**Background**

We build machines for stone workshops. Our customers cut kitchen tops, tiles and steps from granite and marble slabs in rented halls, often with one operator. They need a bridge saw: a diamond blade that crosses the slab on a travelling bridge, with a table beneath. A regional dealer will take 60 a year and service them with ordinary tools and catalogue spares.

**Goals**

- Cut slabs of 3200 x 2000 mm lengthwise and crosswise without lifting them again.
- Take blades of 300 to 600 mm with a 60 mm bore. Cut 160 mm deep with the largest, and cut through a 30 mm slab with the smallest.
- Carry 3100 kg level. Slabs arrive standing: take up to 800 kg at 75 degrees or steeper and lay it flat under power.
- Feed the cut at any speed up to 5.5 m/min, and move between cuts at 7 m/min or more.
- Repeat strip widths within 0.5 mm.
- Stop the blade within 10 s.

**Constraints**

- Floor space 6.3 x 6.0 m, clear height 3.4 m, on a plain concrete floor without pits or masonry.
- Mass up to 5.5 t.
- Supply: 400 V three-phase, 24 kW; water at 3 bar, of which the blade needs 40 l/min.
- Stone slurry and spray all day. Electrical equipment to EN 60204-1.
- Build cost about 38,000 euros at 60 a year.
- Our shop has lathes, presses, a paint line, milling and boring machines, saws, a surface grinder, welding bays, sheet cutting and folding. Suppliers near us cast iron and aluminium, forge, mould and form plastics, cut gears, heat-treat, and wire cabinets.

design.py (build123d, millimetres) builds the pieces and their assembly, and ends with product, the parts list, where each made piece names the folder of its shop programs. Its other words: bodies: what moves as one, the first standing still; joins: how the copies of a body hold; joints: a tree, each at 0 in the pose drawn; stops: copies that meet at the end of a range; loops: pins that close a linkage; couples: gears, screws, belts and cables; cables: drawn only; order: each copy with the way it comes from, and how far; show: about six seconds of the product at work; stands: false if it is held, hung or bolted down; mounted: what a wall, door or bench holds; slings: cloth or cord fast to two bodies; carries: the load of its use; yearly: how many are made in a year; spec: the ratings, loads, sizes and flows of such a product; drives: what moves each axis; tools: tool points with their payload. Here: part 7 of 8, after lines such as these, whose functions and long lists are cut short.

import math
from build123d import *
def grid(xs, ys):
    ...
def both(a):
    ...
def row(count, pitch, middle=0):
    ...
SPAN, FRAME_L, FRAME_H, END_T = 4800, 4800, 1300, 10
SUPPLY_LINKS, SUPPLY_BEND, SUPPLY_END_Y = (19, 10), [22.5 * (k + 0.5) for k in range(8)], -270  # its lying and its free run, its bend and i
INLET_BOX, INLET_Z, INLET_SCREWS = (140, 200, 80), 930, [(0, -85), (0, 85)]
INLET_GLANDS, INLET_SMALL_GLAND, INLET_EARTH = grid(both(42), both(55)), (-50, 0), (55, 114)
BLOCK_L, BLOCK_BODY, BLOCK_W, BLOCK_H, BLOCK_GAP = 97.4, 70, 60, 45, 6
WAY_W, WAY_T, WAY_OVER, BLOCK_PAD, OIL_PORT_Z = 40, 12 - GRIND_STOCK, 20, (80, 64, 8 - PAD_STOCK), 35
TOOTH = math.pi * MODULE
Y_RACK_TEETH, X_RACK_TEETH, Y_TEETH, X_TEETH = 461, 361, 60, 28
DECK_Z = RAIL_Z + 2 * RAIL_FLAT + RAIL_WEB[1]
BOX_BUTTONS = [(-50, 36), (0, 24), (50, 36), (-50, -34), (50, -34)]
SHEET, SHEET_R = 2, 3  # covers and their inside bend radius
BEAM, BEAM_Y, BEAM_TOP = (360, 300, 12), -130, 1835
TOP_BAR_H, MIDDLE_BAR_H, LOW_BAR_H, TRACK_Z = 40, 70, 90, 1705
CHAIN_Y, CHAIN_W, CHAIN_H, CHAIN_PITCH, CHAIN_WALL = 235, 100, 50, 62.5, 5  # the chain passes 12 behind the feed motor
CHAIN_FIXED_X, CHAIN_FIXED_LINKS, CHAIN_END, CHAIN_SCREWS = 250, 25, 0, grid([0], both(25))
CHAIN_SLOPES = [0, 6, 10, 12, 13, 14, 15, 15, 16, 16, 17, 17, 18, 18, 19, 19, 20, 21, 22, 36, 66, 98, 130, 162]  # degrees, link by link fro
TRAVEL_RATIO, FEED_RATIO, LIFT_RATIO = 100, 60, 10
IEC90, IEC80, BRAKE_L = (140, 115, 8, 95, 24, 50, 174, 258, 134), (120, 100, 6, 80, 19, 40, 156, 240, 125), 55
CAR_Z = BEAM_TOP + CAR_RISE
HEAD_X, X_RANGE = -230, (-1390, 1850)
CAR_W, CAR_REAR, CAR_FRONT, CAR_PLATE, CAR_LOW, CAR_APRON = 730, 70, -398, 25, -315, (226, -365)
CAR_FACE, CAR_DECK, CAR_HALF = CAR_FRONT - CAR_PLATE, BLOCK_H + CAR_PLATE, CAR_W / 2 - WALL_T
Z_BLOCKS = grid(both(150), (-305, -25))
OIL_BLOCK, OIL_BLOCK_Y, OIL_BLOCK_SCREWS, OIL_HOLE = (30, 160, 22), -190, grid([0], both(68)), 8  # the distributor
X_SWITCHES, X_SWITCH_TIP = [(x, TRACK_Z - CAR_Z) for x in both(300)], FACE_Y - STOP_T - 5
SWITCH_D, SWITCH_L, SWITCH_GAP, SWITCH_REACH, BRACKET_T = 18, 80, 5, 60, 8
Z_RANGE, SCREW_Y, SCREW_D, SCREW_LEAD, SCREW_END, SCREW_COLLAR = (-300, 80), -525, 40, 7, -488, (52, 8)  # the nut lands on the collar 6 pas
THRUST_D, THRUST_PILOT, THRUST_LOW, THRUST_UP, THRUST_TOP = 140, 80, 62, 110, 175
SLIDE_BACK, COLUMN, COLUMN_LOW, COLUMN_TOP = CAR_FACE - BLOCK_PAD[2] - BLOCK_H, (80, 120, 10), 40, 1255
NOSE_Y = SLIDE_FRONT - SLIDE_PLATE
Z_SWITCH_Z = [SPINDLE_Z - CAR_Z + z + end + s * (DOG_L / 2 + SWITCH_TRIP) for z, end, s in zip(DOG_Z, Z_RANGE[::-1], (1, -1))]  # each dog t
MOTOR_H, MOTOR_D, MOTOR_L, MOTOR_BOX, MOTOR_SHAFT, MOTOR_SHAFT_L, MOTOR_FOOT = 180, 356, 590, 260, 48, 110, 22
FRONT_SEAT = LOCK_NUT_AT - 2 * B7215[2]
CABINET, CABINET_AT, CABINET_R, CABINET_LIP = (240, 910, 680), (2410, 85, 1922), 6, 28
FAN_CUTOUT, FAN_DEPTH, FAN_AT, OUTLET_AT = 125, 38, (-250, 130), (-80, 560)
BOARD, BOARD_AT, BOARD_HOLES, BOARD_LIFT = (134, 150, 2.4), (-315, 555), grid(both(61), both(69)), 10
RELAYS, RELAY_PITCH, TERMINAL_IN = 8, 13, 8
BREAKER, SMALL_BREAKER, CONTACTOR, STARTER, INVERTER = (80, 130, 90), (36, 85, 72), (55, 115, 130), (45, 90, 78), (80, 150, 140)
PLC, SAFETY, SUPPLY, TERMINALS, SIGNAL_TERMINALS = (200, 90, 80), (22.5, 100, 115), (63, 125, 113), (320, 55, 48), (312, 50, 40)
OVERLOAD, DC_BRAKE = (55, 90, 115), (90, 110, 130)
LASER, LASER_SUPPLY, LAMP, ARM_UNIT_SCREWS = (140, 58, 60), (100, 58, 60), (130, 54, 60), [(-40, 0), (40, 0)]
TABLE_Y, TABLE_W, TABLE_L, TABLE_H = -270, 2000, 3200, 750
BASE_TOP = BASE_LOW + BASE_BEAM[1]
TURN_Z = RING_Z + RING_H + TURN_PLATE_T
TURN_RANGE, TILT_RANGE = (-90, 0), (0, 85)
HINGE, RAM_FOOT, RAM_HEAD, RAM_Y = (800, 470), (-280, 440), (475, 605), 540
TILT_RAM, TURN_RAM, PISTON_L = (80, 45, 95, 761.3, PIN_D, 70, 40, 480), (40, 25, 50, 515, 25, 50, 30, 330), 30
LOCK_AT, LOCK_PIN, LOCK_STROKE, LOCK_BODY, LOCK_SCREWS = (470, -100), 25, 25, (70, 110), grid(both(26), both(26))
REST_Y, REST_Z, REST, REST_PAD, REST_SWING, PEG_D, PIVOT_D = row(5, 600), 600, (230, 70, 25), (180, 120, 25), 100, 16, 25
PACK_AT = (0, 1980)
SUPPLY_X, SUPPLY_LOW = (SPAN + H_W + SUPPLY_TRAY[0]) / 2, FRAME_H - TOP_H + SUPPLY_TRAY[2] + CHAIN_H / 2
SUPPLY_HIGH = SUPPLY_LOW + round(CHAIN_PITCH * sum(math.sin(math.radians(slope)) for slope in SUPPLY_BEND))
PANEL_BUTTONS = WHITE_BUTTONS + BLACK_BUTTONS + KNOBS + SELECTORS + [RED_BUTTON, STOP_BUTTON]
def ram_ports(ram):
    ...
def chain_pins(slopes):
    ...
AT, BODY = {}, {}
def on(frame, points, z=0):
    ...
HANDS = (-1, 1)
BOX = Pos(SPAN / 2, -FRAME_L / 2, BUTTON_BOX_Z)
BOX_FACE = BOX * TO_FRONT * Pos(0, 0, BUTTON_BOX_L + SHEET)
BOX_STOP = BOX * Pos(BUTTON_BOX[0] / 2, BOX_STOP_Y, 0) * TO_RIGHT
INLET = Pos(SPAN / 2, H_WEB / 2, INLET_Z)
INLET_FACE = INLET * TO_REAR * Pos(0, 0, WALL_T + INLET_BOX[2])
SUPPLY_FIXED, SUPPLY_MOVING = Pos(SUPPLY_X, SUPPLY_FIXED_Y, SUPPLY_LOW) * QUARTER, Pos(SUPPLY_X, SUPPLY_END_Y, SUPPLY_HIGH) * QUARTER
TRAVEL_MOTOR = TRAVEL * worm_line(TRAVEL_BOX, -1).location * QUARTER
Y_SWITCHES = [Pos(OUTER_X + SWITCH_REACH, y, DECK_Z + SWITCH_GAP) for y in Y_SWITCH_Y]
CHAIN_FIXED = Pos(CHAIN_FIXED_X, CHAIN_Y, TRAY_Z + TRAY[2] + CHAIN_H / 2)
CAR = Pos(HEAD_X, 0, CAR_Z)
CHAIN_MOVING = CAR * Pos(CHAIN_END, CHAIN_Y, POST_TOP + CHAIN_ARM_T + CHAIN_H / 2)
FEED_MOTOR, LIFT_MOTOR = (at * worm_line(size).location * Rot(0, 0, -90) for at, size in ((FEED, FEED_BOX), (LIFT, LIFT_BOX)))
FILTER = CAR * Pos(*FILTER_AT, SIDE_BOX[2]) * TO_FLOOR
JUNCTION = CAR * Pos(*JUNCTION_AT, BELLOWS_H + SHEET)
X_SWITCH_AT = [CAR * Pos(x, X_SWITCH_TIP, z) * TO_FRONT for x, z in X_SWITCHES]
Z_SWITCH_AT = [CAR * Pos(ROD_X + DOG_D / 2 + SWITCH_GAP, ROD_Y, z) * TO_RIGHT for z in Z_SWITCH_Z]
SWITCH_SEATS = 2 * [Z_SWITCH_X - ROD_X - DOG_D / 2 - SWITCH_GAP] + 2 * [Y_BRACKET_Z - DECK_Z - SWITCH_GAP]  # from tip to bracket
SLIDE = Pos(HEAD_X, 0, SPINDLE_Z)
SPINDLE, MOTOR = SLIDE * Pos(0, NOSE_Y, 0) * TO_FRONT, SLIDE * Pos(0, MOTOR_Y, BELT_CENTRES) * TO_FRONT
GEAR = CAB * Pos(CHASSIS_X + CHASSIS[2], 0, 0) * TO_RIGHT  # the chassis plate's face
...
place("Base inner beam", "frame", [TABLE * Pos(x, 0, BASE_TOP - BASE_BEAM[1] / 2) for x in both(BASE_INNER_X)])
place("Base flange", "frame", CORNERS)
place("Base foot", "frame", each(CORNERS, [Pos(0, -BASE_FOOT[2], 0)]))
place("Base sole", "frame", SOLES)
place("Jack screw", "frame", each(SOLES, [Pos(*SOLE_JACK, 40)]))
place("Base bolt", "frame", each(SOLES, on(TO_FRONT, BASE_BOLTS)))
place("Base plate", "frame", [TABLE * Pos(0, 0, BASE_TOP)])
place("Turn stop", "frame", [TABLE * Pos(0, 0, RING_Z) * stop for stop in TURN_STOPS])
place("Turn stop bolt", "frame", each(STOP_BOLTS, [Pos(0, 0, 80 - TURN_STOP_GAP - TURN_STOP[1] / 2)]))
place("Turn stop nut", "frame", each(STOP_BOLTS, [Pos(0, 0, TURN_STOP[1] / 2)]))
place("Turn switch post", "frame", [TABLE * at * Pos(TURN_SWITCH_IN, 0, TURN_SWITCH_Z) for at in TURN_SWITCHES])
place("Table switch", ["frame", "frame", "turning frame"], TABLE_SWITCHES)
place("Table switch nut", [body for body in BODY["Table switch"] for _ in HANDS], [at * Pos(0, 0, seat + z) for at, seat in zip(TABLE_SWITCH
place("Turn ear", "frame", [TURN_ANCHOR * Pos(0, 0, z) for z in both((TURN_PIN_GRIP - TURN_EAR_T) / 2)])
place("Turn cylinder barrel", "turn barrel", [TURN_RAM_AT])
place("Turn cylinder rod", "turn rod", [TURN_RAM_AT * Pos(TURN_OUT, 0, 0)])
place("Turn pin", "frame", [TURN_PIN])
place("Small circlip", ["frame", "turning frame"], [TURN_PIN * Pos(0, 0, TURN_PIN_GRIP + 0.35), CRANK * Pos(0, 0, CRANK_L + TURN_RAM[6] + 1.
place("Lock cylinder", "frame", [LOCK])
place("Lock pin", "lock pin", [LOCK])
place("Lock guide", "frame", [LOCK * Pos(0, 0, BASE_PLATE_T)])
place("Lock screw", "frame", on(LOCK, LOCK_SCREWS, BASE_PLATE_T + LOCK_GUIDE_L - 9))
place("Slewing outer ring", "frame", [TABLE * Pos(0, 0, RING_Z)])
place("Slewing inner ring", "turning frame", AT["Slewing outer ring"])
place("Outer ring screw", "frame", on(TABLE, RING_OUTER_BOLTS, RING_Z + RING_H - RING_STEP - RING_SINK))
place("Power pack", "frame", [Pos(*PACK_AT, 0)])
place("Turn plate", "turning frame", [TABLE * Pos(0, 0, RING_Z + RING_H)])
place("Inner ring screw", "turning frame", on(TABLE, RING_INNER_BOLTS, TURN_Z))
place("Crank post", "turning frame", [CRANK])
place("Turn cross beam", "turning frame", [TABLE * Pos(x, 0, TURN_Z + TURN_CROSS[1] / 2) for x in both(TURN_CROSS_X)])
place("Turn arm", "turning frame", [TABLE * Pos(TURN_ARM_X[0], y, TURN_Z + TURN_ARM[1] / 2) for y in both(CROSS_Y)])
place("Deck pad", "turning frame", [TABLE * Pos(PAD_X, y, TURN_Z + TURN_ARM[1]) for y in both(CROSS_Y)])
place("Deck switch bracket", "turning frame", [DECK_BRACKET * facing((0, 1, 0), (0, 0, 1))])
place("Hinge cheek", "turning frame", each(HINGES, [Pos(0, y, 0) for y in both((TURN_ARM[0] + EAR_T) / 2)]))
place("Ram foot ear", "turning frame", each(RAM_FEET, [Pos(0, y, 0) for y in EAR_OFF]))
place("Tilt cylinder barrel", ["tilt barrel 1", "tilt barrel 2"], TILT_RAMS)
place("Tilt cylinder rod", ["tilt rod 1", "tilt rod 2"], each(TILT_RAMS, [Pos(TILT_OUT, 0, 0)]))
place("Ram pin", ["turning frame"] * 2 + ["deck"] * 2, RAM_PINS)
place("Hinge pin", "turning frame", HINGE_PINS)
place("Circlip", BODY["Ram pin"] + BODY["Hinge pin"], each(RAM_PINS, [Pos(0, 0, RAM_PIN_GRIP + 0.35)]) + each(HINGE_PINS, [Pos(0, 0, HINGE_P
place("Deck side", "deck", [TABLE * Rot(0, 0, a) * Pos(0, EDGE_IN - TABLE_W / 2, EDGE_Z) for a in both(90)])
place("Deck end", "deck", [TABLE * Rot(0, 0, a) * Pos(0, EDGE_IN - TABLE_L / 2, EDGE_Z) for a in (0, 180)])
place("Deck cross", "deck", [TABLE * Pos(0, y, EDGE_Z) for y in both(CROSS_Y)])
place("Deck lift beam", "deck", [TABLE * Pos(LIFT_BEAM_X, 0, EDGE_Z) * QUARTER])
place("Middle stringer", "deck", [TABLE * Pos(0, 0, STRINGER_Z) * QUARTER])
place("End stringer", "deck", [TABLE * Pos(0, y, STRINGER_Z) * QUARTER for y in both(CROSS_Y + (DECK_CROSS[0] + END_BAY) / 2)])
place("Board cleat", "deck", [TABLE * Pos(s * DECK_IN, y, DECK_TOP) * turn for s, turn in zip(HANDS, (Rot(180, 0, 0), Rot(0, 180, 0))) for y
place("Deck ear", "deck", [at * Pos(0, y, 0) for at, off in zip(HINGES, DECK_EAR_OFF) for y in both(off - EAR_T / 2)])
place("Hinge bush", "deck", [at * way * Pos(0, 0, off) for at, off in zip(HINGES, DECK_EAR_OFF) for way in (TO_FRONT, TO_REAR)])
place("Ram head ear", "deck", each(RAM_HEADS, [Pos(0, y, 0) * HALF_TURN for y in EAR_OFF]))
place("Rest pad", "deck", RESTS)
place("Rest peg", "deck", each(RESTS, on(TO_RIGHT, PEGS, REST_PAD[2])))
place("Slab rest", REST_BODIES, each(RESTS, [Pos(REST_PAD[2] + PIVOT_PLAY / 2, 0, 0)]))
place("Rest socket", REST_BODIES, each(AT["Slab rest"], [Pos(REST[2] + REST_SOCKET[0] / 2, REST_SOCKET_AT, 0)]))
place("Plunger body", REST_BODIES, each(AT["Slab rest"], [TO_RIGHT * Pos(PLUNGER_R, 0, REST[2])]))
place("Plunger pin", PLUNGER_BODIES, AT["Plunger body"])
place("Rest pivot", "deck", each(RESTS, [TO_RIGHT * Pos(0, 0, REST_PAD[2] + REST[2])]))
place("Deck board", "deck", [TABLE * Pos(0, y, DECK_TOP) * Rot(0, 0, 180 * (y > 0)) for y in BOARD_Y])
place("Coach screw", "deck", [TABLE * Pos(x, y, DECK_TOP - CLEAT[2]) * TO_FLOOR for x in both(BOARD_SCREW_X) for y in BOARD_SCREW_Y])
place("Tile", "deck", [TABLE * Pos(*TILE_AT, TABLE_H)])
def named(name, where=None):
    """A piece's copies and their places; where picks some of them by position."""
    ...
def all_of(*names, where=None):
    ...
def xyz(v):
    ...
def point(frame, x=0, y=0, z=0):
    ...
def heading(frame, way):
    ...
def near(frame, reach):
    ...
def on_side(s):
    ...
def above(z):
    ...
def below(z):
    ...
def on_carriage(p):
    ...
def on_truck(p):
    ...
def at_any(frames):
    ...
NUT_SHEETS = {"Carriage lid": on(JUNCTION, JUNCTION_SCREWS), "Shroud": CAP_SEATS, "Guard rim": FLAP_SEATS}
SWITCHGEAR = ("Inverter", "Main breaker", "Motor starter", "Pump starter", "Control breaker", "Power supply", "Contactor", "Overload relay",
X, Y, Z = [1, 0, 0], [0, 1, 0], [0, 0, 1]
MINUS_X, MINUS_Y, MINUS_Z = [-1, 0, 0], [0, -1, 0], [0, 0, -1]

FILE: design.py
COUPLES = [
    *[{"follows": "cross shaft", "drive": "travel", "ratio": 360 / (TOOTH * Y_TEETH), "between": list(pair)} for pair in zip(all_of("Travel pinion"), all_of("Travel rack"))],
    {"follows": "travel rotor", "drive": "cross shaft", "ratio": TRAVEL_RATIO, "between": ["Travel rotor-1", "Travel worm wheel-1"], "unit": True},
    {"follows": "feed shaft", "drive": "feed", "ratio": 360 / (TOOTH * X_TEETH), "between": ["Feed pinion-1", "Feed rack-1"]},
    {"follows": "feed rotor", "drive": "feed shaft", "ratio": FEED_RATIO, "between": ["Feed rotor-1", "Feed worm wheel-1"], "unit": True},
    {"follows": "lift screw", "drive": "lift", "ratio": -360 / SCREW_LEAD, "between": ["Lift screw-1", "Lift nut-1"], "unit": True},
    {"follows": "lift rotor", "drive": "lift screw", "ratio": LIFT_RATIO, "between": ["Lift rotor-1", "Lift worm wheel-1"], "unit": True},
    {"follows": "main rotor", "drive": "spindle", "between": ["Motor pulley-1", "Spindle pulley-1"], "belt": "Belt-1"},
]
STOPS_MET = [{"joint": f"rest {k + 1}", "at": at, "between": [f"Slab rest-{k + 1}", f"Rest peg-{2 * k + 1 + n}"]} for k in range(len(RESTS)) for n, at in enumerate((0, REST_SWING))]
STOPS_MET += [{"joint": "turn", "at": at, "between": ["Turn plate-1", bolt]} for at, bolt in zip(TURN_RANGE[::-1], all_of("Turn stop bolt"))]
STOPS_MET += [{"joint": "tilt", "at": TILT_RANGE[1], "between": ["Tilt cylinder rod-1", "Tilt cylinder barrel-1"]}]
DRIVES = [  # the inverters hold their motors to what the reducers bear
    {"joint": "travel", "by": ["Travel motor-1", "Travel rotor-1"], "rated": 2000, "peak": 4000, "speed": 134, "brake": True},  # 180 N m on pinions of 180
    {"joint": "feed", "by": ["Feed motor-1", "Feed rotor-1"], "rated": 3000, "peak": 5000, "speed": 104},  # 135 N m on a pinion of 84; on the return its inverter goes to 60 Hz, and so to 124
    {"joint": "lift", "by": ["Lift motor-1", "Lift rotor-1"], "rated": 12000, "peak": 20000, "speed": 16, "brake": True},  # 44 N m on Tr40 x 7, a third of it useful
    {"joint": "spindle", "by": ["Main motor-1", "Main rotor-1"], "rated": 115, "peak": 290, "speed": 1460 * 6},
    {"joint": "turn", "by": ["Turn cylinder barrel-1", "Turn cylinder rod-1"], "rated": 1400, "peak": 2400, "speed": 4},  # 120 bar on an arm of 159, pulling and pushing; throttled
    {"joint": "tilt", "by": ["Tilt cylinder barrel-1", "Tilt cylinder rod-1"], "rated": 18000, "peak": 22000, "speed": 2, "brake": True},
    {"joint": "lock", "by": ["Lock cylinder-1", "Lock pin-1"], "rated": 9000, "peak": 15000, "speed": 75},
]


# ---- Order of assembly
def first(*names, where=None):
    return [{"put": all_of(*names, where=where)}]


def put(names, way, travel, where=None):
    """Copies come from one side; the parts of a bought unit are named together."""
    return [{"put": all_of(*names.split(" + "), where=where), "from": way, "travel": travel}]


def fit(names, travel, where=None, way=Z, then=None):
    """Each copy comes along a direction of its own, its axis unless another is given."""
    names, ways = names.split(" + "), {}
    for k, (_, at) in enumerate(named(names[0], where)):
        moves = (tuple(heading(at, way)), tuple(heading(at, then)) if then else None)
        ways.setdefault(moves, []).extend(named(name, where)[k][0] for name in names)
    return [{"put": some, "path": [[travel * c for c in way], list(before)]} if before else {"put": some, "from": list(way), "travel": travel} for (way, before), some in ways.items()]


def aside(name, *steps):
    return [{"group": name, "steps": [step for some in steps for step in some]}]


def bring(name, way, travel):
    return [{"put": ["@" + name], "from": way, "travel": travel}]


def side_steps(s, side):
    here, out = on_side(s), [s, 0, 0]

    def of_side(p):
        return here(p) and on_truck(p)

    extras = (put("Supply tray", X, 60), put("Inlet plate", Y, 120)) if s > 0 else ()
    fittings = (put("Limit flag", X, 30), put("Button box", MINUS_Y, 30), put("Button box pillar", MINUS_Y, 90)) if s > 0 else ()
    return [
        *aside(f"{side} leg frame", first("Top beam web", where=here), put("Top beam lower flange", MINUS_Z, 30, here), put("Top beam upper flange", Z, 30, here),
               fit("Top beam stiffener", 120, here, X), fit("Top beam end", 30, here, MINUS_Y), put("Leg web", MINUS_Z, 30, here), put("Tie", X, 200, here),
               fit("Leg flange", 30, here, X), put("Foot plate", MINUS_Z, 30, here), fit("Leg gusset", 100, here, X), *extras),
        *bring(f"{side} leg frame", Z, 100),
        *[{"put": all_of("Anchor nut", where=lambda p: of_side(p) and (abs(p.X) - SPAN / 2) * u > 0), "path": [[0, 0, 60], [150 * u * s, 0, 0]]} for u in HANDS],
        *put("Levelling stud", Z, 30, here), *put("Stud lock nut", Z, 120, here), *put("Levelling nut", Z, 90, here),
        *aside(f"{side} rail", first("Rail web", where=here), put("Rail flange", MINUS_Z, 30, here), put("Rail deck", Z, 30, here), fit("Rail rib", 70, here, X),
               put("Travel stop", Z, 30, here), put("Rail wall", Z, 30, here), fit("Rail end", 30, here, MINUS_Y), *fittings),
        *bring(f"{side} rail", Z, 100),
        *[{"put": all_of("Rail nut", where=lambda p: here(p) and (abs(p.X) - SPAN / 2) * u > 0), "path": [[0, 0, 55], [80 * u * s, 0, 0]]} for u in HANDS],
        *put("Travel guide + Travel block", Z, 100, here), *fit("Travel guide screw", 60, here), *put("Travel rack", Z, 100, here),
        {"put": all_of("Travel rack bolt", where=here), "path": [[0, 0, -30], [60 * s, 0, 0]]},
        *fit("Travel buffer", 20, here), *put("Saddle spacer", Z, 60, here), *put("Saddle", Z, 60, here), *fit("Saddle screw", 140, here), *put("Cheek shim", out, 20, here),
    ]


def truck_steps(s, side):
    here, out = on_side(s), [s, 0, 0]
    extras = (put("Switch bracket", X, 30, on_truck), put("Cabinet post", Z, 30), put("Cabinet seat", Z, 30), put("Panel arm", MINUS_Y, 30),
              put("Supply hanger", X, 30), put("Supply shelf", MINUS_Z, 30)) if s > 0 else ()
    return [
        *aside(f"{side} truck", first("Truck inner plate", where=here), put("Truck end wall", out, 30, here), put("Truck cheek", out, 30, here), put("Truck top", Z, 30, here), *extras),
        *bring(f"{side} truck", out, 60),
        *fit("Beam dowel", 50, here), *fit("Beam screw", 55, lambda p: here(p) and p.Y < 0), *fit("Beam screw", 55, lambda p: here(p) and p.Y > 0),
        *fit("Bearing unit housing + Bearing unit insert", 400, here), *fit("Bearing unit screw", 400, here),
    ]


def pinion_steps(s, stub):
    """A stub with its pinion, bearing and hub is built on the bench, and goes in through the cheek and into its coupling."""
    here, hub = on_side(s), f"{stub.lower()} hub"  # the bearing is pressed into the hub by its outer ring, then on to the stub by its inner ring
    return [*aside(stub.lower(), first(stub), fit("Travel pinion key", 20, here, X), fit("Travel pinion", 260, here),
                   aside(hub, first("Shaft hub", where=here), fit("Shaft bearing inner ring + Shaft bearing outer ring", 40, here, MINUS_Z)), bring(hub, [s, 0, 0], 200)),
            *bring(stub.lower(), [s, 0, 0], 200)]


def foot_steps(k):
    here = near(SOLES[k], 150)
    return [*aside(f"table foot {k + 1}", first("Base sole", where=here), put("Base foot", Z, 30, here)), *bring(f"table foot {k + 1}", Z, 100)]


def switch_steps(k):
    """A lift or travel switch goes through its bracket with one nut on; the other nut locks it."""
    n = len(X_SWITCHES) + k
    at, (near_nut, far_nut) = AT["Proximity switch"][n], all_of("Switch nut")[n + k:n + k + 2]
    free = heading(at, (0, -150, 0)) if k < len(Z_SWITCH_Z) else [150, 0, 0]
    return [*aside(f"switch {k + 1}", [{"put": [f"Proximity switch-{n + 1}"]}, {"put": [far_nut], "from": heading(at, Z), "travel": 60}]), *bring(f"switch {k + 1}", heading(at, Z), 100),
            {"put": [near_nut], "path": [heading(at, (0, 0, -SWITCH_SEATS[k] - 0.5)), free]}]


def table_switch_steps(k):
    at, (near_nut, far_nut) = TABLE_SWITCHES[k], all_of("Table switch nut")[2 * k:2 * k + 2]
    return [*aside(f"table switch {k + 1}", [{"put": [f"Table switch-{k + 1}"]}, {"put": [far_nut], "from": heading(at, Z), "travel": 60}]), *bring(f"table switch {k + 1}", heading(at, Z), 60),
            {"put": [near_nut], "from": heading(at, MINUS_Z), "travel": 40}]


def rest_steps(k):
    here = near(RESTS[k], REST[0])
    return [*aside(f"rest {k + 1}", first("Slab rest", where=here), put("Rest socket", X, 30, here)), *bring(f"rest {k + 1}", X, 40)]


def with_weld_nuts(sheet):
    return first(sheet) + fit("Weld nut", 15, at_any(NUT_SHEETS[sheet]))


def small_gland(k, free):
    return [*fit("Small gland", 30, near(SMALL_GLANDS[k], 1)), {"put": [f"Small gland nut-{k + 1}"], "path": [heading(SMALL_GLANDS[k], (0, 0, -15)), *free]}]


def earth_steps(where):
    return fit("Earth washer", 20, where) + fit("Earth lug", 20, where) + fit("Earth screw", 20, where)


def on_cover(p):
    return p.X > CABINET_AT[0] + CABINET[0] / 4


def in_table(p):
    return abs(p.X) < TABLE_W / 2


def on_panel(p):
    return p.Z > DECK_Z and on_truck(p)


OPERATORS = ("Black button", "Red button", "Speed knob", "Selector", "Emergency stop")
ORDER = [
    *first("Anchor"),
    # Table
    *[step for k in range(len(SOLES)) for step in foot_steps(k)],
    *fit("Jack screw", 30), *put("Anchor nut", Z, 60, in_table),
    *aside("table base", first("Base plate"), put("Base inner beam", MINUS_Z, 30), put("Base end beam", MINUS_Z, 200), put("Base side beam", MINUS_Z, 200),
           fit("Base flange", 30, way=MINUS_Y), put("Turn ear", MINUS_Z, 200), put("Turn stop", Z, 30), put("Turn switch post", Z, 30),
           put("Lock cylinder + Lock pin", MINUS_Z, 300), put("Lock guide", Z, 120), fit("Lock screw", 100)),
    *bring("table base", Z, 300), *fit("Base bolt", 45), *table_switch_steps(0), *table_switch_steps(1),
    *put("Slewing outer ring + Slewing inner ring", Z, 120), *fit("Outer ring screw", 100),
    {"put": all_of("Turn cylinder barrel", "Turn cylinder rod"), "path": [[0, -100, 0], [0, 0, -100]]}, *fit("Turn pin", 150, way=MINUS_Z),
    *aside("turning frame", first("Turn plate"), put("Crank post", MINUS_Z, 40), put("Turn cross beam", Z, 30), put("Turn arm", Z, 150), put("Deck pad", Z, 30),
           put("Hinge cheek", X, 200), put("Ram foot ear", Z, 150), put("Deck switch bracket", MINUS_X, 30)),
    *bring("turning frame", Z, 250), *fit("Inner ring screw", 60), *fit("Turn stop nut", 20), *fit("Turn stop bolt", 90),
    *fit("Small circlip", 20), *table_switch_steps(2),
    *put("Tilt cylinder barrel + Tilt cylinder rod", Z, 200), *fit("Ram pin", 100, below(HINGE[1]), MINUS_Z),
    *aside("deck", first("Deck cross"), put("Deck lift beam", Z, 160), put("Middle stringer", Z, 160), put("End stringer", Z, 160), fit("Deck side", 80, way=MINUS_Y), fit("Deck end", 80, way=MINUS_Y),
           put("Board cleat", Z, 80), put("Deck ear", MINUS_Z, 30), put("Ram head ear", MINUS_Z, 160), put("Rest pad", X, 30), put("Rest peg", X, 30), fit("Hinge bush", 30),
           *[rest_steps(k) for k in range(len(RESTS))], fit("Rest pivot", 50), fit("Plunger body + Plunger pin", 40), put("Deck board", Z, 30), fit("Coach screw", 200)),
    *bring("deck", Z, 300), *fit("Hinge pin", 160, way=MINUS_Z), *fit("Ram pin", 100, above(HINGE[1]), MINUS_Z), *fit("Circlip", 15),
    *put("Power pack", Z, 100),
    # Leg frames and rails
    *side_steps(-1, "left"), *side_steps(1, "right"),
    *fit("Inlet box", 120), *fit("Inlet screw", 100), *fit("Gland", 20, below(FRAME_H)), *fit("Small gland", 20, below(FRAME_H)), *earth_steps(below(FRAME_H)), *small_gland(0, [[0, -100, 0]]),
    *fit("Emergency stop", 70, below(DECK_Z)), {"put": all_of("Operator nut")[-1:], "path": [[-55, 0, 0], [0, -100, 0]]},
    *aside("table buttons", first("Button box face"), put("Button box gasket", Y, 10), fit("White button", 70, below(DECK_Z)), fit("Operator nut", 70, lambda p: p.Y < BOX_FACE.position.Y + 2 * SHEET)),
    *bring("table buttons", MINUS_Y, 80), *fit("Button box screw", 20),
    # Bridge
    *aside("bridge", first("Bridge beam"), put("Upper face bar", MINUS_Y, 30), put("Middle face bar", MINUS_Y, 30), put("Lower face bar", MINUS_Y, 30), put("Beam flange", Z, 350),
           put("Feed way", Z, 30), put("Buffer post", Z, 30), put("Tray arm", Y, 30), put("Chain tray", Z, 200), truck_steps(-1, "left"), truck_steps(1, "right"),
           put("Cross shaft", MINUS_X, 5300), fit("Collar set screw", 200, lambda p: abs(p.X) < SPAN / 2), fit("Shaft coupling", 260), pinion_steps(-1, "Drive stub"), pinion_steps(1, "Encoder stub"),
           fit("Shaft hub screw", 50), put("Cover case + Rail cover", MINUS_Z, 120, lambda p: p.Y < 0), put("Cover case + Rear rail cover", MINUS_Z, 120, lambda p: p.Y > 0), fit("Cover case screw", 30)),
    *bring("bridge", Z, 500), *fit("Cheek screw", 50), *fit("Cover clamp", 20, way=MINUS_Y), *fit("Cover clamp screw", 40),
    *[{"put": all_of("Truck lid", where=on_side(s)), "path": [[0, 0, 20], [300 * s, 0, 0]]} for s in HANDS], *fit("Truck lid screw", 20),
    *fit("Travel drive key", 20, way=X), *put("Travel reducer + Travel worm wheel + Travel motor + Travel brake + Travel rotor", MINUS_X, 160), *fit("Travel reducer screw", 150),
    *fit("Encoder + Encoder hub", 80), *fit("Encoder screw", 60), *fit("Collar set screw", 20, lambda p: p.X > SPAN / 2),
    *aside("hood", first("Hood"), put("Hood end", MINUS_Z, 400), put("Hood lug", X, 60)), *bring("hood", MINUS_X, 600), *fit("Hood screw", 50),
    *aside("stop track", first("Stop track"), *[put("Stop block", [s, 0, 0], 1600, on_side(s)) for s in HANDS], fit("Stop block screw", 40), put("Track strip", Y, 20)),
    *bring("stop track", MINUS_Y, 30), *fit("Track screw", 30), *put("Splash plate", MINUS_Y, 400), *fit("Splash plate screw", 30), *fit("Truck plug", 30),
    *put("Feed guide + Feed block", Z, 100), *fit("Feed guide screw", 60), *put("Feed rack", Z, 80), *fit("Feed rack screw", 60), *fit("Feed buffer", 20),
    # Head
    *aside("head",
           aside("carriage", first("Carriage base"), put("Block pad", MINUS_Z, 20, above(BEAM_TOP)), put("Carriage front", MINUS_Z, 200), put("Carriage rear", Y, 30), put("Carriage web", Z, 80), put("Carriage end", Y, 500),
                 put("Block pad", MINUS_Y, 20, below(BEAM_TOP)), put("Apron rib", MINUS_Y, 30), put("Side box band", MINUS_Y, 30),
                 put("Side box front", MINUS_Y, 30), put("Switch bracket", MINUS_Y, 30, on_carriage), put("Chain post", Y, 30), put("Chain arm", Z, 30)),
           [{"put": ["@carriage"]}], *[put(name, Y, 100, lambda p: abs(p.Z - TRACK_Z) < 1 and p.Y > CAR_FRONT) for name in ("Proximity switch", "Switch nut")], fit("Small gland", 30, near(SMALL_GLANDS[2], 1)),
           fit("Oil distributor", 80), fit("Distributor screw", 80), put("Thrust housing", Z, 40), fit("Thrust housing screw", 60),
           put("Thrust bearing cone + Thrust bearing cup", MINUS_Z, 60, below(CAR_Z + THRUST_UP)), put("Lift screw seal", MINUS_Z, 30), put("Lift screw + Lift nut", MINUS_Z, 260),
           put("Thrust bearing cone + Thrust bearing cup", Z, 180, above(CAR_Z + CAR_DECK)), fit("Lift screw lock nut", 160), fit("Grease nipple", 15, above(CAR_Z)),
           fit("Lift drive key", 20, way=X),
           put("Lift reducer + Lift worm wheel + Lift motor + Lift brake + Lift rotor", Z, 120), fit("Lift reducer screw", 120),
           aside("slide", first("Nut shelf"), put("Slide column", Y, 200), put("Lift way", Y, 30), put("Slide skin", MINUS_Y, 30), put("Headstock", MINUS_Y, 30), put("Motor plate", Z, 30), put("Motor gusset", MINUS_Z, 30),
                 fit("Shroud boss", 30), fit("Guard standoff", 30), put("Lift guide + Lift block", Y, 60), fit("Lift guide screw", 50)),
           bring("slide", MINUS_Y, 600), fit("Lift block screw", 50), fit("Lift nut screw", 45)),
    *bring("head", Z, 900), *fit("Feed block screw", 110),
    *aside("lid", with_weld_nuts("Carriage lid")), {"put": ["@lid"], "path": [[0, 0, 4.5], [-800, 0, 0]]}, *fit("Lid screw", 20), *fit("Junction box", 30), *fit("Junction box screw", 70),
    *aside("feed pedestal", first("Feed shaft"), fit("Feed pinion key", 20, way=X), fit("Feed pinion", 340), fit("Feed bearing inner ring + Feed bearing outer ring", 300), fit("Feed pedestal", 300)),
    *bring("feed pedestal", Z, 160), *fit("Pedestal screw", 180), *fit("Feed drive key", 20, way=X),
    *put("Feed reducer + Feed worm wheel + Feed motor + Feed rotor", Z, 130), *fit("Feed reducer screw", 140), *fit("Feed shaft washer", 20), *fit("Feed shaft screw", 30),
    *aside("spindle", first("Spindle"), fit("Front bearing inner ring + Front bearing outer ring", 330, lambda p: p.Y > NOSE_Y - FRONT_SEAT - 1),
           fit("Front bearing inner ring + Front bearing outer ring", 330, lambda p: p.Y < NOSE_Y - FRONT_SEAT - 1), fit("Spindle lock nut", 280), fit("Spindle housing", 240, way=MINUS_Z),
           fit("Rear bearing inner ring + Rear bearing outer ring", 50, way=MINUS_Z), aside("front cap", first("Front cap"), fit("Spindle seal", 30, way=MINUS_Z)), bring("front cap", MINUS_Y, 280),
           fit("Spindle V-ring", 260), fit("Rear cap", 20), fit("Bearing cap screw", 50)),
    *bring("spindle", MINUS_Y, 260), *fit("Spindle housing screw", 60), *fit("Grease nipple", 15, below(CAR_Z)), *fit("Pulley key", 20, way=X), *fit("Spindle pulley", 240), *fit("Spindle key", 20, way=X),
    *fit("Jacking stud", 40), *fit("Jacking nut", 100), *put("Main motor + Main rotor", Z, 100),
    *[{"put": all_of("Motor nut", where=lambda p: (p.X - HEAD_X) * s > 0), "path": [[0, 0, 52], [150 * s, 0, 0]]} for s in HANDS], *fit("Motor pulley", 130),
    {"put": all_of("Pulley set screw"), "path": [[0, 0, -110], [0, -200, 0]]},
    {"put": all_of("Belt"), "in_place": "wound"},
    *aside("lower shroud", first("Lower shroud"), put("Shroud floor", MINUS_Z, 20)), *bring("lower shroud", MINUS_Y, 400),
    *aside("shroud", with_weld_nuts("Shroud")), *bring("shroud", MINUS_Y, 400), *fit("Shroud screw", 25), *fit("Cap washer", 10), *put("Shroud cap", Z, 360), *fit("Cap screw", 20),
    *put("Limit rod holder", X, 30), *fit("Holder screw", 45), *put("Limit dog", MINUS_Y, 60), *put("Limit rod", Z, 1000), *fit("Rod set screw", 25), *fit("Dog knob", 30),
    *aside("guard back", first("Guard back"), put("Pulley chin", Y, 30), put("Guard lug", MINUS_Y, 30)), *bring("guard back", MINUS_Y, 250), *fit("Guard screw", 40),
    *fit("Inner flange", 140), *fit("Blade", 70), *fit("Outer flange", 70, way=MINUS_Z), *fit("Blade nut", 50),
    *aside("guard", with_weld_nuts("Guard rim"), put("Guard front", MINUS_Y, 30), put("Hub cover", MINUS_Y, 30), put("Water manifold", X, 30)), *bring("guard", Z, 450), *fit("Guard rim screw", 25),
    *put("Splash flap", MINUS_X, 20), *put("Flap strip", MINUS_X, 20), *fit("Flap screw", 20), *fit("Water valve", 30), *fit("Nozzle", 20, way=MINUS_Z),
    *fit("Oiler", 30), *fit("Oiler screw", 60), *fit("Water filter", 30), *fit("Operator nut", 20, on_carriage),
    *[step for k in range(len(SWITCH_SEATS)) for step in switch_steps(k)],
    *put("Left bellows", Z, 160), *put("Right bellows", Z, 160),
    *put("Drag chain lower run + Drag chain upper run", Z, 100), {"put": all_of("Supply chain lower run", "Supply chain upper run"), "path": [[0, 0, 72], [200, 0, 0]]},
    *fit("Chain nut", 40), *fit("Chain screw", 25), *fit("Chain arm screw", 30),
    # Cabinet and panel
    *aside("cabinet", first("Cabinet body"), fit("Cabinet end", 30), put("Door post", X, 30), put("Door hinge", Y, 30), put("Chassis boss", X, 260)), *bring("cabinet", Z, 30), *fit("Cabinet screw", 30),
    *fit("Gland", 20, above(CABINET_AT[2] - 1)), *[{"put": [nut], "path": [heading(at, (0, 0, 60)), [300, 0, 0]]} for nut, at in named("Gland nut")[:-1]],
    *aside("chassis", first("Chassis"), fit("Din rail", 20), fit("Long din rail", 20), fit("Duct", 20), fit("Din rail screw", 70), *[fit(name, 30) for name in SWITCHGEAR], fit("Board standoff", 20), fit("Power board", 20), fit("Board screw", 20),
           earth_steps(near(AT["Earth screw"][1], 10))),
    *bring("chassis", X, 260), *fit("Chassis screw", 240),
    *aside("panel", first("Panel shell"), put("Panel foot", MINUS_X, 140), put("Panel end", MINUS_X, 140), put("Panel frame", MINUS_X, 30)), *bring("panel", Z, 30), *fit("Panel screw", 30),
    *fit("Gland", 20, near(GLANDS[-1], 1)), {"put": all_of("Gland nut")[-1:], "path": [[-200, 0, 0], [0, 0, 400]]}, *small_gland(1, [[-200, 0, 0], [0, 0, 400]]),
    *aside("panel face", first("Panel face"), put("Panel gasket", X, 10), fit("Touch screen + Touch display", 60), fit("Screen screw", 25), fit("Screen nut", 50), fit("White button", 70, on_panel), *[fit(name, 70, on_panel) for name in OPERATORS], fit("Operator nut", 70, on_panel)),
    *fit("Panel spacer", 10), *bring("panel face", MINUS_X, 80), *fit("Panel face screw", 20),
    *aside("cabinet cover", first("Cabinet cover"), put("Door gasket", MINUS_X, 30), fit("Filter fan", 60), fit("Outlet filter", 60),
           fit("Earth screw", 20, on_cover), fit("Earth washer", 20, on_cover), fit("Earth lug", 20, on_cover), fit("Earth nut", 20)),
    *fit("Door spacer", 10), *bring("cabinet cover", X, 60), *fit("Door hinge screw", 20), *fit("Cabinet cover screw", 20),
    *fit("Laser mount + Line laser", 30), *fit("Laser supply", 30), *fit("Work lamp", 30), *fit("Arm unit screw", 70),
    *put("Tile", Z, 30),
]


# ---- Cables and hoses
# Supply rails
#   400 V 3~ 50 A: isolator in the inlet box, supply chain, power terminals, main breaker 63 A with residual-current trip. Leg frame, chassis and cabinet door each have an earth screw; motors and power pack have an earth core.
#   24 V 10 A: control breaker 4 A and DIN rail power supply, for PLC, safety relay, touch panel, switches, encoder, fan and lamp.
#   24 V switched: from that supply through two of the safety relay's contacts to the power board's fuses, for both brakes, all valve coils and the PLC's outputs.
#   5 V 2 A: laser driver on the panel's arm, for the line laser.
# Loads and signals, each with its driver or input and its cable
#   Main motor 18.5 kW, 36 A: star-delta contactors 1 to 3 and the overload relay; 7 x 6 mm2 through the drag chain and the head's conduit.
#   Coils of the line, delta and star contactors, 24 V 0.5 A: three PLC outputs, the line's through the overload relay's break contact, delta and star each through the other's.
#   Spindle brake: fed from the main breaker, it puts direct current on the motor whenever the line contactor drops, and stops the blade within 5 s.
#   Travel motor 1.1 kW, 2.7 A: inverter 1; its brake, 24 V 1 A: power board relay 1; 4 x 1.5 + 2 x 1 mm2 along the chain tray.
#   Feed motor 1.1 kW, 2.7 A: inverter 2; 4 x 1.5 mm2 through the drag chain.
#   Lift motor 0.75 kW, 1.9 A: inverter 3; its brake, 24 V 0.9 A: power board relay 2; 4 x 1.5 + 2 x 1 mm2 through the drag chain.
#   Pump motor 1.5 kW, 3.5 A: pump starter; tilt, turn and lock valves, two coils each of 24 V 1 A: power board relays 3 to 8; all in the table cable, 4 x 1.5 + 25 x 0.75 mm2.
#   Table buttons, the lock's two end switches, the two turn switches and the deck switch: PLC inputs, in the table cable.
#   Encoder: PLC counter. Six limit switches: PLC inputs, the head's four through its junction box and the drag chain.
#   Touch panel, buttons and speed knobs: PLC and inverters, through the panel's conduit.
#   Cabinet fan, 24 V 0.25 A: straight from the power supply.
#   Emergency stops, one on the panel and one on the table's button box: both channels in series, straight to the safety relay. It drops contactors 4 and 5 ahead of all inverters,
#   the main motor and the pump, and the switched 24 V: the brakes close and the valves centre without the PLC.
# Interlocks. The table's switches are made only in position, so a broken wire stops the move
#   The table buttons act only while held, with the bridge on its rear switch, the head on its upper switch and the spindle off.
#   Lock out and turn: only with the deck switch made. Tilt up: only with the 90 degree switch made and the lock pin in.
#   Travel, feed, lowering the head and the main motor: only with the deck switch made, one turn switch made and the lock pin in.
def cable(d, finish, *runs):
    """Each run is a body and the points on it; at each point the cable keeps to the longer of its two legs."""
    stations = [(body, Vector(*p)) for body, *points in runs for p in points]
    legs = [Vector(), *((b - a) * (b - a).length for (_, a), (_, b) in zip(stations, stations[1:])), Vector()]
    ways = [before + after for before, after in zip(legs, legs[1:])]
    return {"d": d, "finish": finish, "through": [[body, xyz(p), xyz(way.normalized())] for (body, p), way in zip(stations, ways)]}


def terminal(name, k, pole, side=-1, out=0):
    """A screw terminal of a unit on the chassis: its pole from the left, in the lower or the upper row."""
    size, poles = {"Inverter": (INVERTER, 6), "Main breaker": (BREAKER, 3), "Motor starter": (STARTER, 3), "Pump starter": (STARTER, 3), "Control breaker": (SMALL_BREAKER, 2),
                   "Power supply": (SUPPLY, 4), "Contactor": (CONTACTOR, 3), "Overload relay": (OVERLOAD, 3), "Spindle brake": (DC_BRAKE, 4), "PLC": (PLC, 14), "Safety relay": (SAFETY, 4),
                   "Terminal row": (TERMINALS, 32), "Signal terminal row": (SIGNAL_TERMINALS, 60)}[name]
    return point(AT[name][k], row(poles, size[0] / poles)[pole], side * (size[1] / 2 - 7.5), 0.7 * size[2] + out)


def from_cabinet(gland, pole, off=0, terminals="Terminal row"):
    """From a terminal row down through a gland in the cabinet's floor."""
    return [terminal(terminals, 0, pole), terminal(terminals, 0, pole, out=40), point(GLANDS[gland], off, 0, -35), point(GLANDS[gland], off, 0, 0), point(GLANDS[gland], off, 0, 40)]


def to_tray(lane):
    return [(2290, 400 + lane, 1815), (2190, CHAIN_Y + 70 + lane, 1840), (2020, CHAIN_Y + lane, 1815), *[(x, CHAIN_Y + lane, CHAIN_FIXED.position.Z) for x in (1750, 1600)]]

def through_chain(lane):
    lower = [point(CHAIN_FIXED, x, lane) for x in (60, -60, -(CHAIN_FIXED_LINKS - 4) * CHAIN_PITCH, -(CHAIN_FIXED_LINKS - 2) * CHAIN_PITCH)]
    pins = chain_pins(CHAIN_SLOPES)
    return ("bridge", *to_tray(lane), *lower), ("carriage", *[point(CHAIN_MOVING, x, lane, z) for x, z in pins[:-7:-1] + pins[-9::-3]], point(CHAIN_MOVING, 40, lane))


def through_supply_chain(lane):
    """From under the cabinet, down outside the encoder, and through the chain to its fixed end."""
    x, bend = SUPPLY_X - lane + 85, chain_pins([0] * SUPPLY_LINKS[1] + SUPPLY_BEND)[SUPPLY_LINKS[1] - 1:]
    return (("bridge", (x - 60, 330, 1790), (x, 130, 1720), (x, 20, 1590), (x - 50, -70, SUPPLY_HIGH + 25), point(SUPPLY_MOVING, 80, lane), point(SUPPLY_MOVING, -60, lane), *[point(SUPPLY_MOVING, u, lane, z) for u, z in bend[:-3]]),
            ("frame", *[point(SUPPLY_MOVING, u, lane, z) for u, z in bend[-3:]], *[point(SUPPLY_FIXED, u, lane) for u in (-CHAIN_PITCH * (SUPPLY_LINKS[0] - 1), -60, 110)]))


def from_inlet(gland):
    """Out of the inlet box through one of its glands."""
    return [point(INLET_FACE, *gland, z) for z in (-15, 30, 70)]


def motor_box(at, motor, x=0, out=0):
    """Where the cable enters a motor's terminal box, from the fan's side."""
    return point(at, x, motor[8] - 25, -0.87 * motor[6] - out)


def wire(a, b, d=5, finish="black rubber"):
    """A loom in the cabinet, from one terminal to another."""
    front = GEAR.position.X + INVERTER[2] + 25
    return cable(d, finish, ("bridge", a, (front - 15, a[1], a[2]), (front, (a[1] + b[1]) / 2, (a[2] + b[2]) / 2), (front - 15, b[1], b[2]), b))


def starter_wire(a, b, d=4, finish="blue rubber"):
    """A loom that leaves its terminals straight, and bends in front of the contactors."""
    loom, clear = wire(a, b, d, finish), GEAR.position.X + CONTACTOR[2]
    loom["through"][1::2] = [["bridge", [clear, *p[1:]], way] for p, way in ((a, X), (b, MINUS_X))]
    return loom


def board_terminal(side, y):
    return point(AT["Power board"][0], side * (BOARD[0] / 2 - TERMINAL_IN + 1), y, 6)


def to_operator(body, start, at):
    return cable(3, "blue rubber", (body, start, point(at, 0, 0, -66), point(at, 0, 0, -52)))


def from_pack(k, y):
    """A line from the power pack's manifold, along the floor and under the table's base."""
    x, pack = row(12, 21)[k], Pos(*PACK_AT, 0)
    return [point(pack, x, -165, 313), point(pack, x, -260, 290), point(pack, x, -420, 60), point(pack, x, -620, 8), point(TABLE, x, y, 8)]


def tilt_hose(k, ram, port):
    s, x, mouth = HANDS[ram], 40 * HANDS[port], ram_ports(TILT_RAM)[port]
    rise = TILT_RAM[2] / 2 + 10
    return cable(13, HOSE, ("frame", *from_pack(k, 350), point(TABLE, x, 25 * s + 40, 110), point(TABLE, x, 25 * s, BASE_TOP)),
                 ("turning frame", point(TABLE, x, 25 * s, TURN_Z + 10), point(TABLE, x, 180 * s, TURN_Z + 130)),
                 (f"tilt barrel {ram + 1}", point(TILT_RAMS[ram], mouth, -130 * s, rise - 12), point(TILT_RAMS[ram], mouth, -14 * s, rise - 6)))


def oil_line(port, *way):
    """From one of the distributor's ten outlets; the way is measured on the carriage."""
    x, y = grid(both(OIL_BLOCK[0] / 2), row(5, 22, OIL_BLOCK_Y))[port]
    return cable(4, OIL, ("carriage", point(CAR, x, y, CAR_DECK + 11), point(CAR, 3 * x, y, CAR_DECK + 13), *[point(CAR, *p) for p in way]))


def oil_drop(x, y):
    return [(0.8 * x, y, CAR_DECK + 30), (x, y, CAR_DECK + 8), (x, y, BLOCK_H - 2)]


def oil_to_lift_block(x, z):
    """Out beside the thrust housing, and down the apron to the block's upper end."""
    s, y, top = math.copysign(1, x), SLIDE_BACK + OIL_PORT_Z, z + BLOCK_L / 2
    lane, deep = (112, CAR_FACE - 6) if z < Z_BLOCKS[1][1] else (100, CAR_FACE - 12)
    return [(s * 62, CAR_FRONT + 50, CAR_DECK + 14), (s * 62, CAR_FACE, CAR_DECK + 14), (s * lane, deep, CAR_DECK + 5), *[(s * lane, deep, top + 60)] * (top < 0), (x, y, top + 22), (x, y, top)]


CORD, GREY_CORD, HOSE, WATER = "black rubber", "#8c8c8a rubber", "#1c1c1c rubber", "#2a3a4c rubber"
WATER_D, EARTH, OIL = 26, "#9ab82a rubber", "#b05a20 plastic"  # a hose of 19 bore passes 3 cubic metres an hour with a loss of 0.7 bar
HEAD_LOOP = [("carriage", point(CAR, 290, -400, 172), point(CAR, 410, -400, 215)), ("slide", *[point(SLIDE, x, -400, z) for x, z in ((478, 985), (420, 1110), (300, 1175), (215, 1280))])]
BOARD_LANES = row(RELAYS, RELAY_PITCH)
CABINET_LOOM, STOP_CORD = point(GLANDS[6], 0, 0, -40), "#e8c520 rubber"
PANEL_LOOM, BOX_LOOM = point(GLANDS[-1], 0, 0, -35), point(BOX, 25, -12, -15)
MOTOR_LOOM = point(GLANDS[1], 0, 0, -35)  # the sheath of the saw motor's cable ends here, and its six cores part in threes
CABLES = [
    # Mains, table cable and water, from the frame to the bridge
    cable(22, CORD, ("bridge", *from_cabinet(4, 19)), *through_supply_chain(2), ("frame", (SUPPLY_X - 10, 520, 1060), (2500, 520, 985), point(INLET, 45, 330, 55), *from_inlet(INLET_GLANDS[1])[::-1])),
    cable(18, CORD, ("bridge", *from_cabinet(5, 22)), *through_supply_chain(26), ("frame", (SUPPLY_X - 40, 560, 1060), (2440, 560, 1010), point(INLET, -40, 380, 55), *from_inlet(INLET_GLANDS[3])[::-1])),
    cable(22, GREY_CORD, ("frame", *from_inlet(INLET_GLANDS[0]), point(INLET, 110, 270, -130), point(INLET, 140, 280, -300), point(INLET, 150, 260, -780), point(INLET, 330, 300, 11 - INLET_Z))),
    cable(10, GREY_CORD, ("frame", *from_inlet(INLET_SMALL_GLAND), (2500, 200, 950), (2530, 150, 1020), (2520, 80, 1060), (2512, 0, 1070), (2512, -150, 1072), (2512, -2150, 1072), (2524, -2290, 1160), (2550, -2390, 1330),
                          *[point(SMALL_GLANDS[0], 0, 0, z) for z in (35, 0, -20)], BOX_LOOM)),
    cable(18, GREY_CORD, ("frame", *from_inlet(INLET_GLANDS[2]), (2365, 280, 822), (2365, 400, 797), (2365, 1950, 797), (2340, 2080, 800), (2318, 2130, 720), (2318, 2130, 600), (2318, 2130, 150), (2300, 2060, 10), (500, 2060, 10), (380, 2050, 250), (300, 2050, 480), (60, 2050, 500))),
    cable(WATER_D, WATER, ("frame", (2800, 620, 13), (2640, 600, 200), (2595, 600, 800), (2592, 540, 1050)), *[(body, *way[::-1]) for body, *way in through_supply_chain(-26)[::-1]],
          ("bridge", (2540, 540, 1790), (2380, 560, 1815)), *through_chain(-30.5),
          ("carriage", point(CAR, 130, 170, 425), point(CAR, 210, -150, 190), point(CAR, 115, -385, 175), point(CAR, 96, -452, 100), point(CAR, 94, -454, -200), point(CAR, 80, -450, -410),
           point(CAR, -100, -400, -455), point(CAR, -215, -405, -440), point(FILTER, 24, 0, 20))),
    cable(WATER_D, WATER, ("carriage", point(FILTER, 0, -24, 20), point(CAR, -270, -370, -455), point(CAR, -100, -330, -575), point(CAR, 200, -340, -595)),
          ("slide", point(AT["Water valve"][0], 0, 0, 220), point(AT["Water valve"][0], 0, 0, 80))),
    # Motors
    cable(12, CORD, ("bridge", *from_cabinet(0, 14), (2280, 370, 1810), (2150, 120, 1830), (1950, 100, 1745), (1800, 100, 1741), (-1800, 100, 1741), (-1950, 100, 1745), (-2130, 150, 1830), (-2330, 200, 1800), (-2560, 230, 1790),
                     (-2680, 200, 1490), (-2680, -300, 1450), motor_box(TRAVEL_MOTOR, IEC90, -40, 80), motor_box(TRAVEL_MOTOR, IEC90))),
    cable(22, CORD, ("bridge", MOTOR_LOOM, *[point(GLANDS[1], 0, 0, z) for z in (0, 40)]), *through_chain(-6), ("carriage", point(CAR, 160, 200, 425), point(CAR, 240, -60, 220), point(CAR, 215, -300, 175)), *HEAD_LOOP,
          ("slide", point(SLIDE, 205, -400, 1560), point(SLIDE, 170, -400, 1690), point(MOTOR, 85, MOTOR_BOX - 45, -280))),
    cable(32, "black plastic", *HEAD_LOOP),
    cable(12, CORD, ("bridge", *from_cabinet(2, 15, -6)), *through_chain(11), ("carriage", point(CAR, 120, 210, 405), point(CAR, 70, -60, 270), motor_box(LIFT_MOTOR, IEC80, 0, 70), motor_box(LIFT_MOTOR, IEC80))),
    cable(11, CORD, ("bridge", *from_cabinet(2, 16, 6)), *through_chain(24), ("carriage", point(CAR, 130, 250, 430), point(CAR, 90, 170, 340), point(CAR, -100, 160, 290), motor_box(FEED_MOTOR, IEC90, 0, 70), motor_box(FEED_MOTOR, IEC90))),
    # Switches and encoder
    cable(9, GREY_CORD, ("bridge", *from_cabinet(3, 52, terminals="Signal terminal row")), *through_chain(35), ("carriage", point(CAR, 150, 265, 405), point(JUNCTION, 0, 120, 45), point(JUNCTION, 0, 50, 30))),
    *[cable(5, GREY_CORD, ("carriage", point(JUNCTION, 20 * k - 30, -50, 20), point(JUNCTION, 20 * k - 30, -150, 10), *way, point(at, 0, 0, SWITCH_L + 20), point(at, 0, 0, SWITCH_L)))
      for k, (at, way) in enumerate(zip(X_SWITCH_AT + Z_SWITCH_AT, [
          [point(CAR, 90, -330, 142), point(CAR, -150, -410, 142), point(CAR, -215, -430, 135), point(CAR, -222, -432, 80), point(CAR, -225, -434, 0), point(CAR, -260, -478, -115)],
          [point(CAR, 240, -380, 146), point(CAR, 245, -430, 146), point(CAR, 250, -446, 100), point(CAR, 280, -460, -85)],
          [point(CAR, 350, -380, 146), point(CAR, 365, -432, 146), point(CAR, 385, -450, 80), point(CAR, 400, -465, -160)],
          [point(CAR, 330, -380, 146), point(CAR, 345, -432, 146), point(CAR, 380, -456, 100), point(CAR, 395, -480, 30)]]))],
    *[cable(6, GREY_CORD, ("bridge", terminal("Signal terminal row", 0, 59 - k), terminal("Signal terminal row", 0, 59 - k, out=50), point(GLANDS[7], 7 * k - 7, 0, -40), point(GLANDS[7], 7 * k - 7, 0, 40),
                           (2500 + 7 * k, 610, 1900), (2520 + 7 * k, 420, 1760), *way))
      for k, way in enumerate([[(2550, 200, 1785), (2550, -200, 1785), (2555, -450, 1740), point(Y_SWITCHES[0], 0, 0, SWITCH_L + 30), point(Y_SWITCHES[0], 0, 0, SWITCH_L)],
                               [(2555, 200, 1730), point(Y_SWITCHES[1], 0, 0, SWITCH_L + 30), point(Y_SWITCHES[1], 0, 0, SWITCH_L)],
                               [point(AT["Encoder"][0], 0, -110, 25), point(AT["Encoder"][0], 0, -40, 25)]])],
    cable(6, GREY_CORD, ("frame", *from_pack(8, 500), point(LOCK, 60, 260, -260), point(LOCK, 100, 80, -150), point(LOCK, 70, 0, -65), point(LOCK, LOCK_BODY[0] / 2, 0, -65))),
    *[cable(5, GREY_CORD, ("frame", *from_pack(9 + k, 660), *way, point(TABLE_SWITCHES[k], 0, 0, SWITCH_L + 30), point(TABLE_SWITCHES[k], 0, 0, SWITCH_L)))
      for k, way in enumerate([[point(TABLE, 90, 640, 120), point(TABLE, 90, 670, 290)], [point(TABLE, 100, -300, 8), point(TABLE, -130, -660, 60), point(TABLE, -140, -680, 290)]])],
    cable(5, GREY_CORD, ("frame", *from_pack(11, 350), point(TABLE, 0, 110, 110), point(TABLE, 0, 70, BASE_TOP)),
          ("turning frame", point(TABLE, 0, 70, TURN_Z + 10), point(TABLE, -120, 170, TURN_Z + 105), point(TABLE, -300, 260, TURN_Z + 108), point(TABLE, -450, 400, TURN_Z + 106), point(TABLE, -540, 600, TURN_Z + 40),
           point(TABLE, -660, 620, TURN_Z + 20), point(TABLE, -830, 630, TURN_Z + 15), point(TABLE_SWITCHES[2], 0, 0, SWITCH_L + 30), point(TABLE_SWITCHES[2], 0, 0, SWITCH_L))),
    # Control panel, laser, lamp and table buttons
    cable(24, "black plastic", ("bridge", CABINET_LOOM, point(GLANDS[6], 0, 0, 45), (2385, -500, 1960), (2500, -560, 1850), (2570, -640, 1790), point(GLANDS[-1], 0, 0, 45), PANEL_LOOM)),
    *[cable(d, finish, ("bridge", terminal(name, 0, 0), terminal(name, 0, 0, out=70), (x, -100, 2100), (x - 15, -260, 2030), (2400, -305, 2005), CABINET_LOOM))
      for name, d, finish, x in (("PLC", 14, GREY_CORD, 2460), ("Safety relay", 6, STOP_CORD, 2480))],  # the stop button's four cores share the conduit only
    *[to_operator("bridge", PANEL_LOOM, at) for at in on(FACE, PANEL_BUTTONS)],
    cable(6, GREY_CORD, ("bridge", PANEL_LOOM, point(AT["Touch screen"][0], 0, 0, -70), point(AT["Touch screen"][0], 0, 0, -40))),
    *[to_operator("frame", BOX_LOOM, at) for at in on(BOX_FACE, BOX_BUTTONS)],
    cable(5, STOP_CORD, ("frame", BOX_LOOM, *[point(BOX, *p) for p in ((6, -14, -36), (-21, -10, -38), (-36, -17, -18), (-23, -30, 1))], *[point(BOX_STOP, 0, 0, z) for z in (-72, -52)])),
    *[cable(5, CORD, ("bridge", point(AT["Touch screen"][0], 0, -50, -40), *[point(SMALL_GLANDS[1], 3 * s, 0, z) for z in (-40, 0, 45)], (2490, -980, 1690), (2430, at.position.Y + 40, 1616),
                      point(at, 0, -46, 15), point(at, 0, -27, 25))) for s, at in zip(HANDS, ARM_UNITS[1:])],
    cable(4, CORD, ("bridge", point(ARM_UNITS[1], -LASER_SUPPLY[0] / 2, 0, 25), point(ARM_UNITS[0], LASER[0] / 2, 0, 25))),
    # In the cabinet
    wire(terminal("Terminal row", 0, 19, 1), terminal("Main breaker", 0, 1, 1), 14),
    wire(terminal("Main breaker", 0, 1), terminal("Contactor", 4, 1, 1), 14),
    *[wire(terminal("Contactor", k + 1, 0), terminal("Contactor", k, 2), 12) for k in range(4)],
    wire(terminal("Contactor", 0, 0), terminal("Overload relay", 0, 1, 1), 12),
    wire(terminal("Overload relay", 0, 1), terminal("Terminal row", 0, 17, 1), 14),
    starter_wire(terminal("Contactor", 1, 1), terminal("Terminal row", 0, 18, 1), 9, CORD),  # the windings' other ends
    *[cable(9, CORD, ("bridge", *[point(Pos(*terminal("Terminal row", 0, pole)), *p) for p in ((0, 0, 0), *way)], MOTOR_LOOM))
      for pole, way in ((17, ((30, 0, 0), (59, 16, -5), (73, 48, -16), (68, 81, -28), (54, 114, -40))), (18, ((25, 0, 0), (50, 14, -5), (62, 42, -16), (58, 72, -28), (46, 105, -40))))],
    starter_wire(terminal("PLC", 0, 0), terminal("Overload relay", 0, 2)),
    starter_wire(terminal("Overload relay", 0, 2, 1), terminal("Contactor", 0, 2, 1)),
    *[starter_wire(terminal("PLC", 0, k), terminal("Contactor", k, 2, 1)) for k in (1, 2)],
    starter_wire(terminal("Contactor", 1, 0, 1), terminal("Contactor", 2, 0, 1)),  # delta and star lock each other out
    wire(terminal("Main breaker", 0, 0), terminal("Spindle brake", 0, 1, 1), 9),
    wire(terminal("Spindle brake", 0, 1), terminal("Overload relay", 0, 0), 9),
    wire(terminal("Spindle brake", 0, 3, 1), terminal("Contactor", 0, 0, 1), 4, "blue rubber"),
    *[wire(terminal("Contactor", 3, 1), terminal(starter, 0, 1, 1), 7) for starter in ("Motor starter", "Pump starter")],
    wire(terminal("Pump starter", 0, 1), terminal("Terminal row", 0, 13, 1), 7),
    *[wire(terminal("Motor starter", 0, 1), terminal("Inverter", k, 1, 1), 7) for k in range(3)],
    *[wire(terminal("Inverter", k, 4), terminal("Terminal row", 0, pole, 1), 7) for k, pole in enumerate((14, 16, 15))],
    *[wire(terminal("Inverter", k, 0), terminal("PLC", 0, k, 1), 4, "blue rubber") for k in range(3)],
    wire(terminal("Main breaker", 0, 2), terminal("Control breaker", 0, 0, 1), 9),
    wire(terminal("Control breaker", 0, 1), terminal("Power supply", 0, 1, 1), 6),
    wire(terminal("Power supply", 0, 0), terminal("PLC", 0, 12, 1), 4, "blue rubber"),
    wire(terminal("Power supply", 0, 1), terminal("Safety relay", 0, 0, 1), 5, "blue rubber"),
    wire(terminal("Safety relay", 0, 1, 1), board_terminal(-1, -48.5), 5, "blue rubber"),
    wire(board_terminal(1, -48.5), terminal("PLC", 0, 13, 1), 4, "blue rubber"),
    *[wire(terminal("PLC", 0, 3 + k, 1), point(AT["Power board"][0], x, BOARD[1] / 2 - TERMINAL_IN, 6), 3, "blue rubber") for k, x in enumerate(BOARD_LANES)],
    *[wire(point(AT["Power board"][0], x, TERMINAL_IN - BOARD[1] / 2, 6), terminal("Signal terminal row", 0, 2 * k, 1), 4, "blue rubber") for k, x in enumerate(BOARD_LANES)],
    wire(terminal("Safety relay", 0, 1), terminal("Signal terminal row", 0, 20, 1), 6, STOP_CORD),  # the table's stop button
    wire(terminal("Safety relay", 0, 3, 1), terminal("PLC", 0, 11, 1), 4, "blue rubber"),  # it only reports to the PLC
    *[wire(terminal("PLC", 0, 6 + k), terminal("Signal terminal row", 0, pole, 1), 7, "blue rubber") for k, pole in enumerate((30, 52, 58))],
    cable(12, GREY_CORD, ("bridge", *from_cabinet(5, 30, terminals="Signal terminal row")[:3])),  # the table cable's signal cores
    *[wire(terminal("Safety relay", 0, 2 + k), terminal("Contactor", 3 + k, 2, 1), 4, "blue rubber") for k in range(2)],
    cable(4, "blue rubber", ("bridge", terminal("Power supply", 0, 2), terminal("Power supply", 0, 2, out=90), *[point(AT["Filter fan"][0], x, 45, 8 - FAN_DEPTH) for x in (120, FAN_CUTOUT / 2)])),
    wire(terminal("Terminal row", 0, 0), point(AT["Earth lug"][1], -6, 0, 3), 6, EARTH),
    cable(5, EARTH, ("bridge", terminal("Terminal row", 0, 1), terminal("Terminal row", 0, 1, out=120), point(AT["Earth lug"][2], -120, 60, 20), point(AT["Earth lug"][2], -6, 0, 3))),
    cable(6, EARTH, ("frame", point(INLET, -20, 45, INLET_BOX[1] / 2), point(INLET, -25, 35, INLET_BOX[1] / 2 + 22), point(AT["Earth lug"][0], -6, 0, 3))),
